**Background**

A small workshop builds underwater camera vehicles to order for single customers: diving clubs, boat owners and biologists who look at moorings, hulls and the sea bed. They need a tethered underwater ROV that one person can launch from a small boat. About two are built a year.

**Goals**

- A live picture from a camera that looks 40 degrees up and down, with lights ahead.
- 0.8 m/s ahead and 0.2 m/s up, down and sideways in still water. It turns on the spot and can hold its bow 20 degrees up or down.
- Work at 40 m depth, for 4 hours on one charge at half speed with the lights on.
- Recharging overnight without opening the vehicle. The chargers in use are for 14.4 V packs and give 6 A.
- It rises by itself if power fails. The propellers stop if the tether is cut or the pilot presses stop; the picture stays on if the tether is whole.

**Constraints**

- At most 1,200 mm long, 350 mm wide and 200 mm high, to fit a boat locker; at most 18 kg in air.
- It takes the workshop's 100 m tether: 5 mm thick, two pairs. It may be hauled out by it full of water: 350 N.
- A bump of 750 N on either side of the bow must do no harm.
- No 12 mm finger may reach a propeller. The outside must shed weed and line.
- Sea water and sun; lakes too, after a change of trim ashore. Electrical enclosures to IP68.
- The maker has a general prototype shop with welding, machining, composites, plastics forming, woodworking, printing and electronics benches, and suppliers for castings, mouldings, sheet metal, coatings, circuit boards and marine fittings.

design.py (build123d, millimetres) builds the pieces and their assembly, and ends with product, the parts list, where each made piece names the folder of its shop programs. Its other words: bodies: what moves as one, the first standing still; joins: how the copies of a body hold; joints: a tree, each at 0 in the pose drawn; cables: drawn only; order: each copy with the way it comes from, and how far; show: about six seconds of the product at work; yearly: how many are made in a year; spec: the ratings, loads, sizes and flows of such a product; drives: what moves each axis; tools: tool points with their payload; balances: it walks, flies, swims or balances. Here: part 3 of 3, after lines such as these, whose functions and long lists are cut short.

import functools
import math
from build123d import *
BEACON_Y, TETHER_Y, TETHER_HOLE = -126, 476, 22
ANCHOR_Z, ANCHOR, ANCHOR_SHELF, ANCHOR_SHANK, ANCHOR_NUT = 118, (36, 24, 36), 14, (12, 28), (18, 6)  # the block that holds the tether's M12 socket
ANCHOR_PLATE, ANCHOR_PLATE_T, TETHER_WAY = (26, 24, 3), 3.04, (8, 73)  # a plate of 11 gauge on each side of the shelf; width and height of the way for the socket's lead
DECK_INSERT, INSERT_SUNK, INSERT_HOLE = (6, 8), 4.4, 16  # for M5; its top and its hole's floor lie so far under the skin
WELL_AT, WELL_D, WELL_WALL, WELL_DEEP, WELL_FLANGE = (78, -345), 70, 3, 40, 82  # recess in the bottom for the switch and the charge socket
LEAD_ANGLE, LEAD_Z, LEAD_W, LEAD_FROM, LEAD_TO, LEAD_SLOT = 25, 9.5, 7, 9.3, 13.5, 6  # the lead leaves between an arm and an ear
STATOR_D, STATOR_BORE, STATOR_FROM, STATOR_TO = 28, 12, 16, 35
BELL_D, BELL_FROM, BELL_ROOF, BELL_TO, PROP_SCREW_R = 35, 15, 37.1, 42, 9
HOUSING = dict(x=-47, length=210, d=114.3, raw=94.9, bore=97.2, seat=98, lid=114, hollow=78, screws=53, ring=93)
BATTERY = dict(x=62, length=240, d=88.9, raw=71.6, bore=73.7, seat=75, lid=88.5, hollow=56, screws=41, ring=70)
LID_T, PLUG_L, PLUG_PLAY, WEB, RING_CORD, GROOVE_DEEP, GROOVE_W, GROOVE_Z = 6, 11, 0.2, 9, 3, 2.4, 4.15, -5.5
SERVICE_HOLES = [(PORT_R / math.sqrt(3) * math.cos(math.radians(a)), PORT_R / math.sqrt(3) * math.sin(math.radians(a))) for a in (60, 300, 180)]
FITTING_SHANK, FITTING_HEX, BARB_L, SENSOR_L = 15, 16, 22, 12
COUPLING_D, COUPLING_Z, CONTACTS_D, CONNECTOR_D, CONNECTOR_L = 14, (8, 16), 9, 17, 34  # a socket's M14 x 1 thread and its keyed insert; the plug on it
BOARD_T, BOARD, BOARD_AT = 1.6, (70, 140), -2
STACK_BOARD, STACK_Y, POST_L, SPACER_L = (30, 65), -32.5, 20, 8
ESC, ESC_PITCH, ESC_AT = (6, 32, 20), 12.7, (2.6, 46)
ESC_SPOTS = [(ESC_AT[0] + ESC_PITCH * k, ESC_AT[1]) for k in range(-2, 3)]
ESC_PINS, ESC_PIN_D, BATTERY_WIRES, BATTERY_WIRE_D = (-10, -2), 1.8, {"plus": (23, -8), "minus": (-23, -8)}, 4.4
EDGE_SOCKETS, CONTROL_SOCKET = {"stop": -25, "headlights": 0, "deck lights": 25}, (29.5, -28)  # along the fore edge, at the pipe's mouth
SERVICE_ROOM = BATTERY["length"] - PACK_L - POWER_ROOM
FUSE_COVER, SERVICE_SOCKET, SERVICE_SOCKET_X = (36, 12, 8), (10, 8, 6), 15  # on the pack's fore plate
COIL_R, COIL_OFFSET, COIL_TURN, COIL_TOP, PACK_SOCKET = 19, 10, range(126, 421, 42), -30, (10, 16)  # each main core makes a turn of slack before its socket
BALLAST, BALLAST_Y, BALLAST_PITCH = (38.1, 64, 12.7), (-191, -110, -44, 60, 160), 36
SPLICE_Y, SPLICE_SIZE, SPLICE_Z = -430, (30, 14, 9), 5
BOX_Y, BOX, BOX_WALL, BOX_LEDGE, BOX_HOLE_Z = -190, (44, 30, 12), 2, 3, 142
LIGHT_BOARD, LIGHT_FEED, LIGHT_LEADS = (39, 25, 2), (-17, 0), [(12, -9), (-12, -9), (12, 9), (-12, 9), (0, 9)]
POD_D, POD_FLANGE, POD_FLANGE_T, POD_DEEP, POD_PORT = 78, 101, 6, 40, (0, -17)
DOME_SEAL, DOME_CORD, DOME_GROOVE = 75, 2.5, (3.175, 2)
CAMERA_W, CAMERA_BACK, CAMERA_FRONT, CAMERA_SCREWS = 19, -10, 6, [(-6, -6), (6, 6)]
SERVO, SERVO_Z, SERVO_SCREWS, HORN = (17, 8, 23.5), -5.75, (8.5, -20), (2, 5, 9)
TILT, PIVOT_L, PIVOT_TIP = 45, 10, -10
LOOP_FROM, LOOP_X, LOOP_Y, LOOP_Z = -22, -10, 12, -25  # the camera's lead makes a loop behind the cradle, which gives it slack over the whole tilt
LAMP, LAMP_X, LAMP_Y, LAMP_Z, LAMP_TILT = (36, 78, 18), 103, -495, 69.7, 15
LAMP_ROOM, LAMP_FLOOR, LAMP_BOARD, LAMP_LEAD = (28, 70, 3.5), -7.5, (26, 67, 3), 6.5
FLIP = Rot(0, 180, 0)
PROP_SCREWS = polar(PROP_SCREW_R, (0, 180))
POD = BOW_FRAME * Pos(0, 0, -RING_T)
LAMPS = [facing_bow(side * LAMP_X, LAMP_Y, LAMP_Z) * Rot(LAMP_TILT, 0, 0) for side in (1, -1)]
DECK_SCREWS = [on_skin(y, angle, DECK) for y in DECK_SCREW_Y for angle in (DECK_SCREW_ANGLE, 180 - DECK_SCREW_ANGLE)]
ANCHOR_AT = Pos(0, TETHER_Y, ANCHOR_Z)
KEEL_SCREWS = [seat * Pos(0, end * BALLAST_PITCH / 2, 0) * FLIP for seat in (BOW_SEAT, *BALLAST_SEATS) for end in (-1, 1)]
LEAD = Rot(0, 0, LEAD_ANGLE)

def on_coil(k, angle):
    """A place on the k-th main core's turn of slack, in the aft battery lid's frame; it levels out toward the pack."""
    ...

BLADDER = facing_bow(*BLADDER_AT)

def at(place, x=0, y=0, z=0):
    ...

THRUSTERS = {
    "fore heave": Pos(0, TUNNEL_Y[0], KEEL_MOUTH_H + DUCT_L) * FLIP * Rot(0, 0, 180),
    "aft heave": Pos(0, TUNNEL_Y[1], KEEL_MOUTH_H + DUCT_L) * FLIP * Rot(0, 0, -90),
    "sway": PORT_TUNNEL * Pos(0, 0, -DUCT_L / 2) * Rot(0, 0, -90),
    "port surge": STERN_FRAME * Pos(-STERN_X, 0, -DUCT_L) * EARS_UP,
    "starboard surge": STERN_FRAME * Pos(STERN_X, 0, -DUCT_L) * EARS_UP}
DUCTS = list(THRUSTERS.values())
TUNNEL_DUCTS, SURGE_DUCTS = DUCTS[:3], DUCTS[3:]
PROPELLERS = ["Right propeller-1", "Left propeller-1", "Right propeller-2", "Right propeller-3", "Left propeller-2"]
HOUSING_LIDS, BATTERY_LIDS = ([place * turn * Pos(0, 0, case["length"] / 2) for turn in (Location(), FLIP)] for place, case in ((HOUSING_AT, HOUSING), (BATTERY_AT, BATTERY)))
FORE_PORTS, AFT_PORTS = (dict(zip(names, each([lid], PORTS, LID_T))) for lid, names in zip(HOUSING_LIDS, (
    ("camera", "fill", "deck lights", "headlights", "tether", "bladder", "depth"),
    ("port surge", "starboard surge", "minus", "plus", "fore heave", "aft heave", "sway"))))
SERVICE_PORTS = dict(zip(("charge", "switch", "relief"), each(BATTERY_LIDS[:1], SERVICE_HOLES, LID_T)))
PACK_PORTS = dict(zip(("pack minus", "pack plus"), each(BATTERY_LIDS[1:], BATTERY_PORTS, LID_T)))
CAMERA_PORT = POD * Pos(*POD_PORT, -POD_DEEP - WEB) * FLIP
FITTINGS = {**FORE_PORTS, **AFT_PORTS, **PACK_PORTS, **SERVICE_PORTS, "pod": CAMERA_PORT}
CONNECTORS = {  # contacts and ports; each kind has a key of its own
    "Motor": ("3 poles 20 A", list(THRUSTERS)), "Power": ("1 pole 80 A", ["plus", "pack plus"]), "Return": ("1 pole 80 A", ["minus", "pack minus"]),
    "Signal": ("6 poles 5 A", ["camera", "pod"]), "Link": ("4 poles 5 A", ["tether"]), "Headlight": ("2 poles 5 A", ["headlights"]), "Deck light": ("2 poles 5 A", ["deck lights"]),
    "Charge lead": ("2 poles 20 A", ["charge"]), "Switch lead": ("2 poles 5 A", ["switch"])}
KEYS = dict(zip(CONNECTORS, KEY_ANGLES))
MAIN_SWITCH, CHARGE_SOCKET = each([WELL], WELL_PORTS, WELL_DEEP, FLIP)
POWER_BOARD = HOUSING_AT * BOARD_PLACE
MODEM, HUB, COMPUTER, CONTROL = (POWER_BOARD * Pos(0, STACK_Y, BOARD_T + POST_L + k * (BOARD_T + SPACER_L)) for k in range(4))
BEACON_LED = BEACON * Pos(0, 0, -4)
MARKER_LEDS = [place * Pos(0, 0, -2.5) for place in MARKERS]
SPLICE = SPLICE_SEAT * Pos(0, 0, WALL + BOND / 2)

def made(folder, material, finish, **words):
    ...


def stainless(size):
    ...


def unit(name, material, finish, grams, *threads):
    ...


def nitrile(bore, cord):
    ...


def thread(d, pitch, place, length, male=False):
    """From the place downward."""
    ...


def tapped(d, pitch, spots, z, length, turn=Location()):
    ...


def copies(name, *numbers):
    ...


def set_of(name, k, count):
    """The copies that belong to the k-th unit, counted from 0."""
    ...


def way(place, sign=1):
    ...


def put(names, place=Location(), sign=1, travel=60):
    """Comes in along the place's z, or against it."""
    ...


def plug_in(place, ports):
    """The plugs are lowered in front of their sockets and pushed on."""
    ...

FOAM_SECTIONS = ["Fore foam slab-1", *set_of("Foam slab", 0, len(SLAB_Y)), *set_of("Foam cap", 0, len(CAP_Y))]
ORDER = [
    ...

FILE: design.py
    put(copies("Guard", 1, 2), sign=-1),
    put(["Bow ballast-1", *set_of("Ballast bar", 0, len(BALLAST_Y))], travel=120), *[put(f"Keel screw-{k + 1}", place) for k, place in enumerate(KEEL_SCREWS)],
    {"put": ["@pod"], "path": [[0, 50, 0], [0, 0, 130]]}, put(set_of("Pod screw", 0, 4), POD),
    *[step for k, place in enumerate(LAMPS) for step in (put(f"@lamp {k + 1}", place), put(set_of("Lamp screw", k, 2), place, -1))],
    *[step for k, place in enumerate(SURGE_DUCTS) for step in (put(f"@thruster {k + 4}", travel=120), put(set_of("Duct screw", k + 6, 2), place, -1))],
    *[step for k in (0, 1) for step in (put(f"@thruster {k + 1}", travel=120), put(set_of("Duct screw", k, 4)))],
    put("@housing", travel=120), put("@battery", travel=120), put(set_of("Yoke", 0, 2), travel=100), put(set_of("Yoke screw", 0, 4)),
    plug_in(CAMERA_PORT, ["pod"]), plug_in(HOUSING_LIDS[0], [*FORE_PORTS, *SERVICE_PORTS]), plug_in(HOUSING_LIDS[1], [*AFT_PORTS, *PACK_PORTS]), put("@cross tunnel", travel=120),
    put("Bladder-1", travel=120), {"put": ["Cable tie-1"], "in_place": "tied"},
    {"put": ["Oil hose-1"], "in_place": "threaded"},  # bent and pushed onto both barbs, with its clamps loose on it
    {"put": set_of("Hose clamp", 0, 2), "in_place": "threaded"},  # slid to the ends and crimped; then the housing is filled and bled, bow up
    put("@deck", travel=120),
    *[put(f"{name}-{k + 1}", place) for k, place in enumerate(DECK_SCREWS) for name in ("Deck washer", "Deck screw")], put("Tether plug-1")]


def cable(d, finish, *corners, first="hull", afloat=()):
    """Straight runs between the corners, with bends of a little over three diameters; before them, a free curve through the points afloat."""
    points, free = [Vector(corner) for corner in corners], [Vector(point) for point in (*afloat[:1], *afloat, corners[0])]
    ways = [(b - a).normalized() for a, b in zip(points, points[1:])]
    through = [["hull", b, ((b - a).normalized() + (c - b).normalized() if a != b else c - b).normalized()] for a, b, c in zip(free, free[1:], free[2:])]
    through.append([first, points[0], ways[0]])
    for corner, before, after in zip(points[1:], ways, ways[1:]):
        run = 3.2 * d * math.tan(math.radians(before.get_angle(after)) / 2)
        through += [["hull", corner - before * run, before], ["hull", corner + after * run, after]] if run > 0.5 else [["hull", corner, after]]
    return {"d": d, "finish": finish, "through": through + [["hull", points[-1], ways[-1]]]}


def to_plug(port, d):
    """The last corner of a cable of that diameter, and its end in the plug."""
    return at(FITTINGS[port], z=CONNECTOR_L + 3.3 * d), at(FITTINGS[port], z=CONNECTOR_L)


def tail(port, d, *route, finish="black rubber"):
    """From the back of a bulkhead fitting into its case."""
    return cable(d, finish, at(FITTINGS[port], z=-FITTING_SHANK), *route)


def behind(port, run):
    return at(FITTINGS[port], z=-FITTING_SHANK - run)


def motor_leads(name, route, esc, high):
    """From the stator to its plug, and from the socket to its controller."""
    place, (x, y) = THRUSTERS[name] * LEAD, ESC_SPOTS[esc]
    return [cable(5, "black rubber", at(place, LEAD_TO, 0, LEAD_Z), at(place, 58, 0, LEAD_Z), *route, *to_plug(name, 5)),
            tail(name, 4, behind(name, 6), *[at(POWER_BOARD, x, y + ESC[1] / 2 + run, high) for run in (6, 0)])]


def main_cores(k, pole, finish, *route):
    """From the pack to its socket, across to the housing, and on to the power board."""
    start = FITTINGS[f"pack {pole}"]
    coil = lambda angle: at(BATTERY_LIDS[1] * on_coil(k, angle))
    through = [["hull", coil(angle), (coil(angle + 1) - coil(angle - 1)).normalized()] for angle in COIL_TURN]
    return [{"d": 6, "finish": finish, "through": [["hull", at(start, z=-FITTING_SHANK), way(start, -1)], *through]},
            cable(6, finish, *to_plug(f"pack {pole}", 6)[::-1], *to_plug(pole, 6)),
            tail(pole, 6, *route, at(POWER_BOARD, *BATTERY_WIRES[pole], at(FITTINGS[pole]).Z - at(POWER_BOARD).Z), at(POWER_BOARD, *BATTERY_WIRES[pole], BOARD_T), finish=finish)]


def to_edge(name):
    """Into a socket on the power board's fore edge."""
    return [at(POWER_BOARD, EDGE_SOCKETS[name], -BOARD[1] / 2 - run, BOARD_T + 3) for run in (8, -3)]


def to_stack(board, x=0, run=8):
    """Into a socket at that board's fore end."""
    return [at(board, x, -STACK_BOARD[1] / 2 - y, BOARD_T + 2) for y in (run, 0)]


def jumper(finish, lower, upper, side, y):
    return cable(1.4, finish, *[at(board, side * (STACK_BOARD[0] / 2 + run), y, BOARD_T + 2) for board, run in ((lower, 0), (lower, 6), (upper, 6), (upper, 0))])


def in_box(spot):
    return spot[0], BOX_Y + spot[1], BOX_HOLE_Z


TETHER_AFLOAT = [(610, -290, 150), (480, -110, 150), (370, 60, 150), (160, 365, 152), (44, 453, 169), (9, 471, 169)]

# Rails
# Pack: 14.4 V (12 to 16.8), 18 Ah, behind its protection board and an 80 A fuse in the dry case; two cores of 6 mm2 lead to the power board. It gives 45 A at the drives'
#   rated load and 70 A at their peak, both at 12 V. Plus and minus have different keys at both cases, so the pack can't be plugged in reversed.
# Main switch and charging: the switch in the well turns the protection board's output on and off. The charge socket beside it takes 6 A by two cores of 1 mm2 and 20 A contacts
#   to a 10 A fuse in the pack. Each of the two leads has its own plug, seal and port in the battery's service lid.
# Drives: through the power board's stop switch and a 20 A fuse each to five speed controllers, each with a three-core lead of 1.5 mm2 to its motor. A controller governs its motor to
#   3,500 rpm at most, holds its current to 15 A (0.35 N m) by its own shunt, also when the propeller is fouled, and reports that current to the control board.
#   Behind each fuse four ceramic capacitors of 22 uF and 50 V share the controller's ripple, 7.5 A at most; one that fails blows that fuse alone.
# Stop: the pilot's box drives 30 mA through the stop button and the tether's second pair into an opto relay, which holds the stop switch on above 12 mA. The pressed button shorts
#   the pair; a cut, crushed or flooded tether also takes that current away, and the thrusters stop. Computer, camera and lights are fed ahead of the switch, and stay on.
# Headlights: 2 A resettable fuse, then a 1 A constant-current driver that is off until the control board dims it up; by the splice to both lamps, 5 W each.
# Deck lights: 0.1 A behind a 0.25 A resettable fuse, by the light board.
# 5 V, 2 A, behind a 2 A resettable fuse, from the power board's converter by the control lead: control board, computer, hub, modem, servo, camera and depth sensor.
# The hub gives the computer's one USB port to the camera and, as Ethernet, to the modem on the tether's first pair.
# The control board gives the pulses for the speed controllers, the dimmer and the servo, and reads the depth sensor and the pack's voltage.
# All heavy leads enter by the aft lid, which carries the boards, and are soldered on the bench. The fore lid's thin leads have 100 mm of slack and keyed plugs at the pipe's mouth.
# Outside, each lead ends in a plug that fits no other circuit's socket; it is fitted once the lead has passed its holes and nuts. The deck lights' lead has a loop of 300 mm, so that the deck can be lifted to unplug it.
# The leads are tied to the shell every 100 mm; ties and slack aren't drawn
CABLES = [
    *motor_leads("fore heave", [(52, -292, 26), (50, -255, 26), (14, -212, 26), (14, 87, 26)], 4, 6),
    *motor_leads("aft heave", [(-32, 203, 22), (-47, 108, 22)], 2, 6),
    *motor_leads("sway", [(-44, 94, 50)], 0, 6),
    *motor_leads("port surge", [(52, 352, 124), (8, 320, 96), (8, 315, 21), (46, 282, 21), (50, 205, 21), (-12, 150, 24), (-34, 86, 24)], 3, 16),
    *motor_leads("starboard surge", [(-22, 352, 124), (-8, 320, 96), (-8, 315, 21), (-46, 282, 21), (-60, 205, 22), (-88, 86, 22)], 1, 17),
    *main_cores(0, "minus", "black rubber", behind("minus", 12), at(POWER_BOARD, BATTERY_WIRES["minus"][0], 40, 45)),
    *main_cores(1, "plus", "red rubber"),
    cable(5, "#e6c52a plastic", at(ANCHOR_AT, z=CONNECTOR_L + 0.5), at(ANCHOR_AT, z=CONNECTOR_L), afloat=TETHER_AFLOAT),
    cable(5, "#e6c52a plastic", at(ANCHOR_AT, z=-ANCHOR_SHANK[1]), (0, TETHER_Y, TETHER_WAY[1]), (0, 331, TETHER_WAY[1]), (0, 331, 28), (48, 282, 28), (60, 200, 28), (60, 175, 20), (24, 112, 22), (14, 45, 33),
          (14, -200, 33), (-30, -206, 22), (-72, -236.5, 20), *to_plug("tether", 5)),
    tail("tether", 2, behind("tether", 6), *to_stack(MODEM), finish="white rubber"),
    tail("tether", 2, *to_edge("stop"), finish="white rubber"),
    cable(4, "red rubber", at(CHARGE_SOCKET, z=-FITTING_SHANK), at(CHARGE_SOCKET, z=WELL_DEEP - at(FITTINGS["charge"]).Z), *to_plug("charge", 4)),
    cable(3, "black rubber", at(MAIN_SWITCH, z=-FITTING_SHANK), at(MAIN_SWITCH, z=-2 * FITTING_SHANK), *to_plug("switch", 3)),
    *[tail(port, d, *[at(BATTERY_LIDS[0], run, y, SERVICE_SOCKET[2] / 2 - SERVICE_ROOM) for run in (x, SERVICE_SOCKET[0] / 2 - SERVICE_SOCKET_X)], finish=finish)
      for (port, d, finish), (x, y) in zip((("charge", 4, "red rubber"), ("switch", 2, "black rubber")), SERVICE_HOLES)],
    *[cable(4, "black rubber", at(lamp, z=LAMP_FLOOR), at(lamp, z=-55), at(SPLICE, side * 76, 0, SPLICE_Z), at(SPLICE, z=SPLICE_Z)) for side, lamp in zip((1, -1), LAMPS)],
    cable(4, "black rubber", at(SPLICE, z=SPLICE_Z), at(SPLICE, 0, 21, SPLICE_Z), (-54, -398, 20), (-56, -396, 84), (-80, -330, 84), *to_plug("headlights", 4)),
    tail("headlights", 2, behind("headlights", 6), *to_edge("headlights")),
    cable(4, "black rubber", *to_plug("pod", 4)[::-1], (-56, -335, 74), (-57, -262, 72), *to_plug("camera", 4)),
    tail("camera", 3, behind("camera", 6), *to_stack(HUB)),
    tail("camera", 1, behind("camera", 4), *to_stack(CONTROL, -4), finish="orange rubber"),
    cable(1.5, "grey rubber", at(POD, z=CAMERA_BACK), at(POD, z=LOOP_FROM), *[at(POD, x, y, LOOP_Z) for x, y in ((0, LOOP_Y), (LOOP_X, LOOP_Y), (LOOP_X, POD_PORT[1]))],
          at(CAMERA_PORT, z=-FITTING_SHANK - 7), at(CAMERA_PORT, z=-FITTING_SHANK), first="camera"),
    *[cable(1, f"{colour} rubber", at(POD, 26 + k, 0, SERVO_Z - SERVO[2] / 2), at(POD, 26 + k, 0, -26), at(POD, 22 + k, -15, -27 - k), at(POD, k, POD_PORT[1] - 1.5, -27 - k),
            at(POD, k, POD_PORT[1] - 1.5, FITTING_SHANK - POD_DEEP - WEB)) for k, colour in ((-1, "brown"), (0, "red"), (1, "orange"))],
    tail("depth", 2, behind("depth", 7), *to_stack(CONTROL, 4), finish="grey rubber"),
    cable(3, "grey rubber", at(POWER_BOARD, *CONTROL_SOCKET, BOARD_T), at(POWER_BOARD, *CONTROL_SOCKET, 40), at(CONTROL, 23, 4, 4), at(CONTROL, 14, 4, 4)),
    jumper("blue rubber", MODEM, HUB, -1, 16),
    jumper("grey rubber", HUB, COMPUTER, 1, 0),
    tail("deck lights", 2, behind("deck lights", 7), *to_edge("deck lights")),
    cable(3, "black rubber", *to_plug("deck lights", 3)[::-1], (-90, -231, 95), (-90, -214, 122), (-62, -214, 138), (-33, -214, BOX_HOLE_Z), (-33, BOX_Y, BOX_HOLE_Z), in_box(LIGHT_FEED)),
    cable(3, "black rubber", in_box(LIGHT_LEADS[4]), (0, -164, BOX_HOLE_Z), (0, -146, 132), (0, BEACON_Y, 132), at(BEACON_LED, z=-4)),
    *[cable(3, "black rubber", in_box(spot), (spot[0], -216, BOX_HOLE_Z), (side * 56, -230, BOX_HOLE_Z), (side * 56, -330, BOX_HOLE_Z), (side * 56, -414, 140),
            (side * 102, -445, 120), (side * 104, -468, 120), at(light, z=-14), at(light, z=-4)) for side, spot, light in zip((1, -1), LIGHT_LEADS, MARKER_LEDS)],
    *[cable(3, "black rubber", in_box(spot), (spot[0], -166, BOX_HOLE_Z), (spot[0], -148, 135), (spot[0], 160, 135), (spot[0], 184, BOX_HOLE_Z), (side * 54, 215, BOX_HOLE_Z),
            (side * 54, 300, BOX_HOLE_Z), (side * 24, 340, 141), (side * 24, 378, 139), (side * 64, 440, 120), (side * 65, 463, 119), at(light, z=-16), at(light, z=-4))
      for side, spot, light in zip((1, -1), LIGHT_LEADS[2:], MARKER_LEDS[2:])]]

BLACK, HULL_PAINT, ALUMINIUM, FOAM = "#232428 plastic", "#36363d paint", "aluminium 6061-T6", "#d9cf9a plastic"
MOTOR = "flooded brushless outrunner motor 2818 for sea water, coated bell, 316 shaft, 400 rpm/V, 14.4 V 130 W"
SERVO_NAME = "metal-geared micro servo 23.5 x 8 x 17, 5 V, 0.28 N m"
M10 = thread(10, 1.5, Location(), FITTING_SHANK, male=True)
SOCKET_THREAD, PLUG_THREAD = (thread(COUPLING_D, 1, Pos(0, 0, COUPLING_Z[1]), COUPLING_Z[1] - COUPLING_Z[0], male) for male in (True, False))

product = {
    "name": "Homebuilt tethered underwater ROV",
    "yearly": 2,
    "balances": True,
    "pieces": {
        "Bottom": made("bottom", "ABS", HULL_PAINT),
        "Deck": made("deck", "ABS", HULL_PAINT),
        "Fore cradle": made("fore_cradle", "PVC", "grey plastic"),
        "Aft cradle": made("aft_cradle", "PVC", "grey plastic"),
        "Yoke": made("yoke", "PVC", "grey plastic"),
        "Port intake": made("port_intake", "PETG", BLACK),
        "Starboard intake": made("starboard_intake", "PETG", BLACK),
        "Port lip": made("port_lip", "PETG", BLACK),
        "Starboard lip": made("starboard_lip", "PETG", BLACK),
        "Service well": made("service_well", "ASA", BLACK),
        "Bow frame": made("bow_frame", "PETG", BLACK),
        "Stern frame": made("stern_frame", "PETG", BLACK),
        "Anchor plate": made("anchor_plate", "stainless steel 316", "stainless steel"),
        "Keel mouth": made("keel_mouth", "ASA", BLACK),
        "Deck mouth": made("deck_mouth", "ASA", BLACK),
        "Port tunnel": made("port_tunnel", "ASA", BLACK),
        "Starboard tunnel": made("starboard_tunnel", "ASA", BLACK),
        "Guard": made("guard", "ASA", "#4b4f63 plastic"),
        "Foam slab": made("foam_slab", "foam", FOAM),  # rigid closed-cell PVC foam of 80 kg/m3, which crushes at 14 bar
        "Fore foam slab": made("fore_foam_slab", "foam", FOAM),
        "Foam block": made("foam_block", "foam", FOAM),
        "Foam cap": made("foam_cap", "foam", FOAM),
        "Fore foam collar": made("fore_foam_collar", "foam", FOAM),
        "Aft foam collar": made("aft_foam_collar", "foam", FOAM),
        "Ballast bar": made("ballast_bar", "stainless steel 316", "stainless steel"),
        "Bow ballast": made("bow_ballast", "stainless steel 316", "stainless steel"),
        "Thruster duct": made("thruster_duct", "ASA", BLACK),
        "Surge duct": made("surge_duct", "ASA", BLACK),
        "Thruster base": made("thruster_base", "ASA", "grey plastic"),
        "Nose cone": made("nose_cone", "ASA", BLACK),
        "Bearing tube": made("bearing_tube", ALUMINIUM, "anodised aluminium"),
        "Bush": made("bush", "acetal (POM)", "white plastic"),
        "Shaft collar": made("shaft_collar", "stainless steel 316", "stainless steel"),
        "Right propeller": made("right_propeller", "PETG", "#3d4a6b plastic"),
        "Left propeller": made("left_propeller", "PETG", "#3d4a6b plastic"),
        "Housing tube": made("housing_tube", "PVC", "grey plastic"),  # full of white oil, 1.3 l, which isn't drawn
        "Housing lid": made("housing_lid", ALUMINIUM, "anodised aluminium"),
        "Battery tube": made("battery_tube", "PVC", "grey plastic"),
        "Battery lid": made("battery_lid", ALUMINIUM, "anodised aluminium"),
        "Service lid": made("service_lid", ALUMINIUM, "anodised aluminium"),
        "Battery pad": made("battery_pad", "foam", "dark grey plastic"),
        "Long pack spacer": made("long_pack_spacer", "PETG", "white plastic"),
        "Short pack spacer": made("short_pack_spacer", "PETG", "white plastic"),
        "Bladder saddle": made("bladder_saddle", "ASA", BLACK),
        "Board tray": made("board_tray", "PETG", "white plastic"),
        "Power board": made("power_board", "FR4", "green plastic"),
        "Pod body": made("pod_body", "acetal (POM)", BLACK),
        "Dome ring": made("dome_ring", ALUMINIUM, "anodised aluminium"),
        "Tilt bracket": made("tilt_bracket", "PETG", BLACK),
        "Camera cradle": made("camera_cradle", "resin", BLACK),
        "Lamp body": made("lamp_body", ALUMINIUM, "anodised aluminium"),
        "Lamp board": made("lamp_board", "FR4", "white plastic"),
        "Lamp lens": made("lamp_lens", "acrylic", "#fffbdc plastic"),  # frosted; the clear resin behind it, which bears the sea's pressure, isn't drawn
        "Beacon dome": made("beacon_dome", "acrylic", "white plastic"),  # opal
        "Marker lens": made("marker_lens", "resin", "#2a8cff plastic"),  # translucent
        "Junction box": made("junction_box", "ASA", BLACK),  # its potting, and that round the deck lights' LEDs, isn't drawn
        "Light board": made("light_board", "FR4", "green plastic"),
        "Stator": unit(MOTOR, "copper", "copper", 60),
        "Rotor": unit(MOTOR, "stainless steel 316", "stainless steel", 75, *tapped(3, 0.5, PROP_SCREWS, BELL_TO, BELL_TO - BELL_ROOF)),
        "Servo case": unit(SERVO_NAME, ALUMINIUM, "dark grey paint", 7),
        "Servo horn": unit(SERVO_NAME, ALUMINIUM, "aluminium", 1),
        "Camera": unit("USB camera 19 x 19, 1080p, 5 V 1 W", "ABS", "#1f4a4a plastic", 10, *tapped(2, 0.4, CAMERA_SCREWS, CAMERA_BACK, 4.5, FLIP)),
        "Camera dome": unit("acrylic dome port, 3 inch, flanged", "acrylic", "clear", 36),
        "Battery pack": unit("lithium-ion battery pack 4S4P 21700, 14.4 V 18 Ah, 90 A peak, 6 A charge, with switched protection board, thermistor, "
                             "80 A main fuse and 10 A charge fuse in holders, and keyed sockets", "PVC", "blue plastic", 1180),
        "Speed controller": unit("reversing brushless speed controller module, 16.8 V 20 A, with shunt, speed governor, current limit and telemetry, solder pins", "FR4", "black plastic", 8),
        "Headlight driver": unit("constant-current step-down LED driver module, 6 to 36 V, 1 A, with dimming input, potted, solder pins", "PA6", "black plastic", 5),
        "Computer": unit("single-board computer Raspberry Pi Zero 2 W, 5 V 2 W", "FR4", "green plastic", 14),
        "Control board": unit("16-channel PWM, converter and inertial sensor board, 5 V", "FR4", "blue plastic", 10),
        "Tether modem": unit("two-wire power-line modem board, 5 V 1.5 W", "FR4", "green plastic", 14),
        "USB hub": unit("USB hub and Ethernet adapter board 65 x 30, latching sockets, 5 V 1 W", "FR4", "green plastic", 10),
        **{f"{kind} socket": unit(f"underwater bulkhead socket M10, {poles}, key {KEYS[kind]}, pressure-blocked pins, with tails", ALUMINIUM, "anodised aluminium", 11, M10, SOCKET_THREAD)
           for kind, (poles, _) in CONNECTORS.items()},
        **{f"{kind} plug": unit(f"underwater cable plug, {poles}, key {KEYS[kind]}, with seal and coupling ring", "PA6", "black plastic", 8, PLUG_THREAD) for kind, (poles, _) in CONNECTORS.items()},
        "Tether socket": unit(f"load-bearing underwater panel socket M12, 4 poles, key {KEYS['Link']}, 1 kN, with moulded lead", "stainless steel 316", "stainless steel", 33,
                              thread(ANCHOR_SHANK[0], 1.5, Location(), ANCHOR_SHANK[1], True), SOCKET_THREAD),
        "Tether plug": unit(f"load-bearing tether plug, 4 poles, key {KEYS['Link']}, 1 kN, potted to the tether's aramid braid, with bend relief", "stainless steel 316", "black rubber", 16, PLUG_THREAD),
        "Main switch": unit("underwater rotary switch M10, 24 V 1 A, with moulded lead", ALUMINIUM, "red paint", 14, M10),
        "Hose barb": unit("bulkhead hose barb M10, for 4 mm hose", ALUMINIUM, "anodised aluminium", 7, M10),
        "Fill plug": unit("fill and bleed plug M10", ALUMINIUM, "anodised aluminium", 10, M10),
        "Depth sensor": unit("depth and temperature sensor M10, 30 bar, 5 V", ALUMINIUM, "red paint", 9, M10),
        "Charge socket": unit("bulkhead charge socket M10, 2 poles 10 A, with sealing cap and moulded lead", "stainless steel 316", "black rubber", 25, M10),
        "Relief valve": unit("pressure relief valve M10, opens outward at 0.7 bar", ALUMINIUM, "anodised aluminium", 10, M10),
        "Bladder": unit("oil compensator, nitrile bladder in a vented shell, 140 ml stroke", "PVC", "black plastic", 120),
        "Oil hose": unit("nitrile hose 4 x 6", "rubber NBR", "black rubber", 2),
        "Hose clamp": unit("ear clamp 5.3 to 6.5", "stainless steel 316", "stainless steel", 0.5),
        "Splice": unit("potted T splice for three two-core leads", "resin", "black plastic", 5),
        "Beacon LED": {"bought": "LED 5", "finish": "white plastic"},
        "Marker LED": {"bought": "LED 3", "finish": "blue plastic"},
        "Long standoff": unit(f"hexagon standoff M2.5 x {POST_L}, male-female", "brass C360", "brass", 4, thread(2.5, 0.45, Location(), 5, True), thread(2.5, 0.45, Pos(0, 0, POST_L), 5.5)),
        "Short standoff": unit(f"hexagon standoff M2.5 x {SPACER_L}, male-female", "brass C360", "brass", 1, thread(2.5, 0.45, Location(), 5, True), thread(2.5, 0.45, Pos(0, 0, SPACER_L), 5.5)),
        "Housing O-ring": nitrile(HOUSING["ring"], RING_CORD),
        "Battery O-ring": nitrile(BATTERY["ring"], RING_CORD),
        "Dome O-ring": nitrile(DOME_SEAL, DOME_CORD),
        "Fitting O-ring": nitrile(11, 1.5),
        "Lead bush": unit("neoprene cable bush 4 x 6.4 x 14", "rubber CR", "black rubber", 0.4),
        "Cable tie": unit("cable tie 4.8 x 200", "PA6", "black plastic", 1.3),
        "Tray insert": {"bought": "INSERT M2.5x4"},
        "Deck insert": stainless(f"INSERT M5x{DECK_INSERT[1]}"),
        "Deck washer": unit("large washer ISO 7093 M5", "stainless steel 316", "stainless steel", 1.5),
        **{name: stainless(size) for name, size in {
            "Yoke screw": "ISO4762 M4x50", "Deck screw": "ISO7380 M5x16", "Keel screw": "ISO10642 M4x16", "Set screw": "ISO4026 M3x3", "Propeller screw": "ISO4762 M3x8",
            "Nose screw": "TAPPING 2.9x13", "Arm screw": "TAPPING 2.9x9.5", "Duct screw": "TAPPING 2.9x13", "Lid screw": "ISO4762 M3x14", "Fitting nut": "ISO4035 M10",
            "Tray screw": "ISO4762 M3x8", "Board screw": "ISO4762 M2.5x6", "Ring screw": "ISO4762 M3x12", "Pod screw": "ISO7380 M3x12", "Bracket screw": "ISO4762 M2.5x8",
            "Servo screw": "TAPPING 2.2x6.5", "Pivot pin": "ISO2338 3x10", "Camera screw": "ISO4762 M2x6", "Lamp board screw": "ISO7380 M3x6", "Lamp screw": "ISO4762 M4x10",
            "Beacon nut": "ISO4035 M16x1.5", "Anchor nut": "ISO4035 M12x1.5"}.items()}},
    "bodies": {
        "hull": ["Bottom-1"],
        **{f"{name} propeller": [PROPELLERS[k], f"Rotor-{k + 1}", f"Shaft collar-{k + 1}", f"Set screw-{k + 1}", *set_of("Propeller screw", k, 2)] for k, name in enumerate(THRUSTERS)},
        "camera": ["Camera cradle-1", "Camera-1", "Servo horn-1", *set_of("Camera screw", 0, 2)]},
    "joins": [
        *[[name, "Bottom-1", "glue"] for name in ("Fore cradle-1", "Aft cradle-1", "Port intake-1", "Starboard intake-1", "Port lip-1", "Starboard lip-1", "Bow frame-1", "Stern frame-1",
                                                  "Keel mouth-1", "Keel mouth-2", "Service well-1", "Bladder saddle-1", "Splice-1")],  # the cross tunnel lies shut in between the shells, and lifts out
        ["Port lip-1", "Bow frame-1", "glue"], ["Starboard lip-1", "Bow frame-1", "glue"],
        *[[name, "Deck-1", "glue"] for name in (*set_of("Deck mouth", 0, 2), *FOAM_SECTIONS, *set_of("Marker lens", 0, 4), "Junction box-1")],
        *[[f"Guard-{k + 1}", name, "glue"] for k, name in enumerate(("Keel mouth-1", "Keel mouth-2", "Deck mouth-1", "Deck mouth-2", "Port tunnel-1", "Starboard tunnel-1", "Stern frame-1", "Stern frame-1"))],
        *[[f"{a}-{n}", f"{b}-{n}", "glue"] for a, b, count in (("Bearing tube", "Thruster base", 5), ("Stator", "Bearing tube", 5), ("Lamp lens", "Lamp body", 2),
                                                               ("Marker LED", "Marker lens", 4), ("Beacon LED", "Beacon dome", 1), ("Servo horn", "Camera cradle", 1), ("Pivot pin", "Tilt bracket", 1),
                                                               ("Light board", "Junction box", 1), ("Lead bush", "Lamp body", 2))
          for n in range(1, count + 1)],
        *[[name, f"Bearing tube-{k + 1}", "press"] for k in range(len(DUCTS)) for name in set_of("Bush", k, 2)],
        *[[f"Deck insert-{k + 1}", name, "press"] for k, name in enumerate(("Fore cradle-1", "Fore cradle-1", "Port intake-1", "Starboard intake-1"))],  # knurled and melted in
        ["Oil hose-1", "Hose barb-1", "press"], ["Oil hose-1", "Bladder-1", "press"], *[[name, "Oil hose-1", "crimp"] for name in set_of("Hose clamp", 0, 2)],
        ["Fore foam collar-1", "Deck mouth-1", "glue"], ["Aft foam collar-1", "Deck mouth-2", "glue"], *[[name, collar, "glue"] for k, collar in enumerate(("Aft foam collar-1", "Fore foam collar-1")) for name in set_of("Foam block", k, 2)],
        *[[name, "Board tray-1", "press"] for name in set_of("Tray insert", 0, 6)],  # knurled and melted in
        *[[name, "Power board-1", "solder"] for name in (*set_of("Speed controller", 0, 5), "Headlight driver-1")],
        *[[case, yoke, "clamp"] for case in ("Housing tube-1", "Battery tube-1") for yoke in set_of("Yoke", 0, 2)],
        ["Cable tie-1", "Bladder-1", "tie"], ["Cable tie-1", "Bladder saddle-1", "tie"]],  # drawn tight by its ratchet
    # The set screws and the propeller screws go in with threadlocker, and the screws in wet aluminium with insulating jointing paste
    "joints": [
        *[{"name": name, "type": "hinge", "on": "hull", "moves": f"{name} propeller", "at": at(place, z=STATOR_FROM), "axis": way(place)} for name, place in THRUSTERS.items()],
        {"name": "camera tilt", "type": "hinge", "on": "hull", "moves": "camera", "at": at(POD), "axis": [1, 0, 0], "range": [-TILT, TILT]}],
    "drives": [
        *[{"joint": name, "by": [f"Stator-{k + 1}", f"Rotor-{k + 1}"], "rated": 0.22, "peak": 0.35, "speed": 21000} for k, name in enumerate(THRUSTERS)],
        {"joint": "camera tilt", "by": ["Servo case-1", "Servo horn-1"], "rated": 0.1, "peak": 0.28, "speed": 60}],
    "tools": [{"on": "Camera-1", "at": at(POD, z=CAMERA_FRONT + 13), "payload_kg": 0}],
    "cables": CABLES,
    "order": ORDER,
    "show": [
        {"light": True, "seconds": 0.5},
        {"move": {"fore heave": 1440, "aft heave": -1440, "camera tilt": TILT}, "seconds": 1.5, "steady": True},
        {"move": {"port surge": 1440, "starboard surge": -1440, "camera tilt": -TILT}, "seconds": 2, "steady": True},
        {"move": {"sway": 1080, "port surge": 2160, "starboard surge": -720, "camera tilt": 0}, "seconds": 1.2, "steady": True},
        {"move": {"fore heave": 720, "aft heave": -720}, "seconds": 0.8, "steady": True}],
    "spec": {"size": [290, 1005, 166], "grams": 14000,
             "loads": [
                 *[{"on": "Tether plug-1", "newtons": 350, "way": pull, "at": at(ANCHOR_AT, z=CONNECTOR_L)} for pull in ([0, 0.7, 0.7], [0, 1, 0], [0, -1, 0])],  # hauled out by the tether, full of water
                 {"on": "Lamp body-1", "newtons": 750, "way": [0, 1, 0], "at": at(LAMPS[0], y=LAMP[1] / 2)}],  # a bump, bow first
             "flows": [{"of": "oil", "bar": 0.1, "in": at(BLADDER, z=-20), "out": at(FORE_PORTS["bladder"], z=2 - FITTING_SHANK), "bore": 2}],  # between bladder and housing
             "volts": 14.4, "run_hours": 4, "ip": 68},  # of the housing, the battery case, the pod, the plugs and what is potted: the hull floods
}
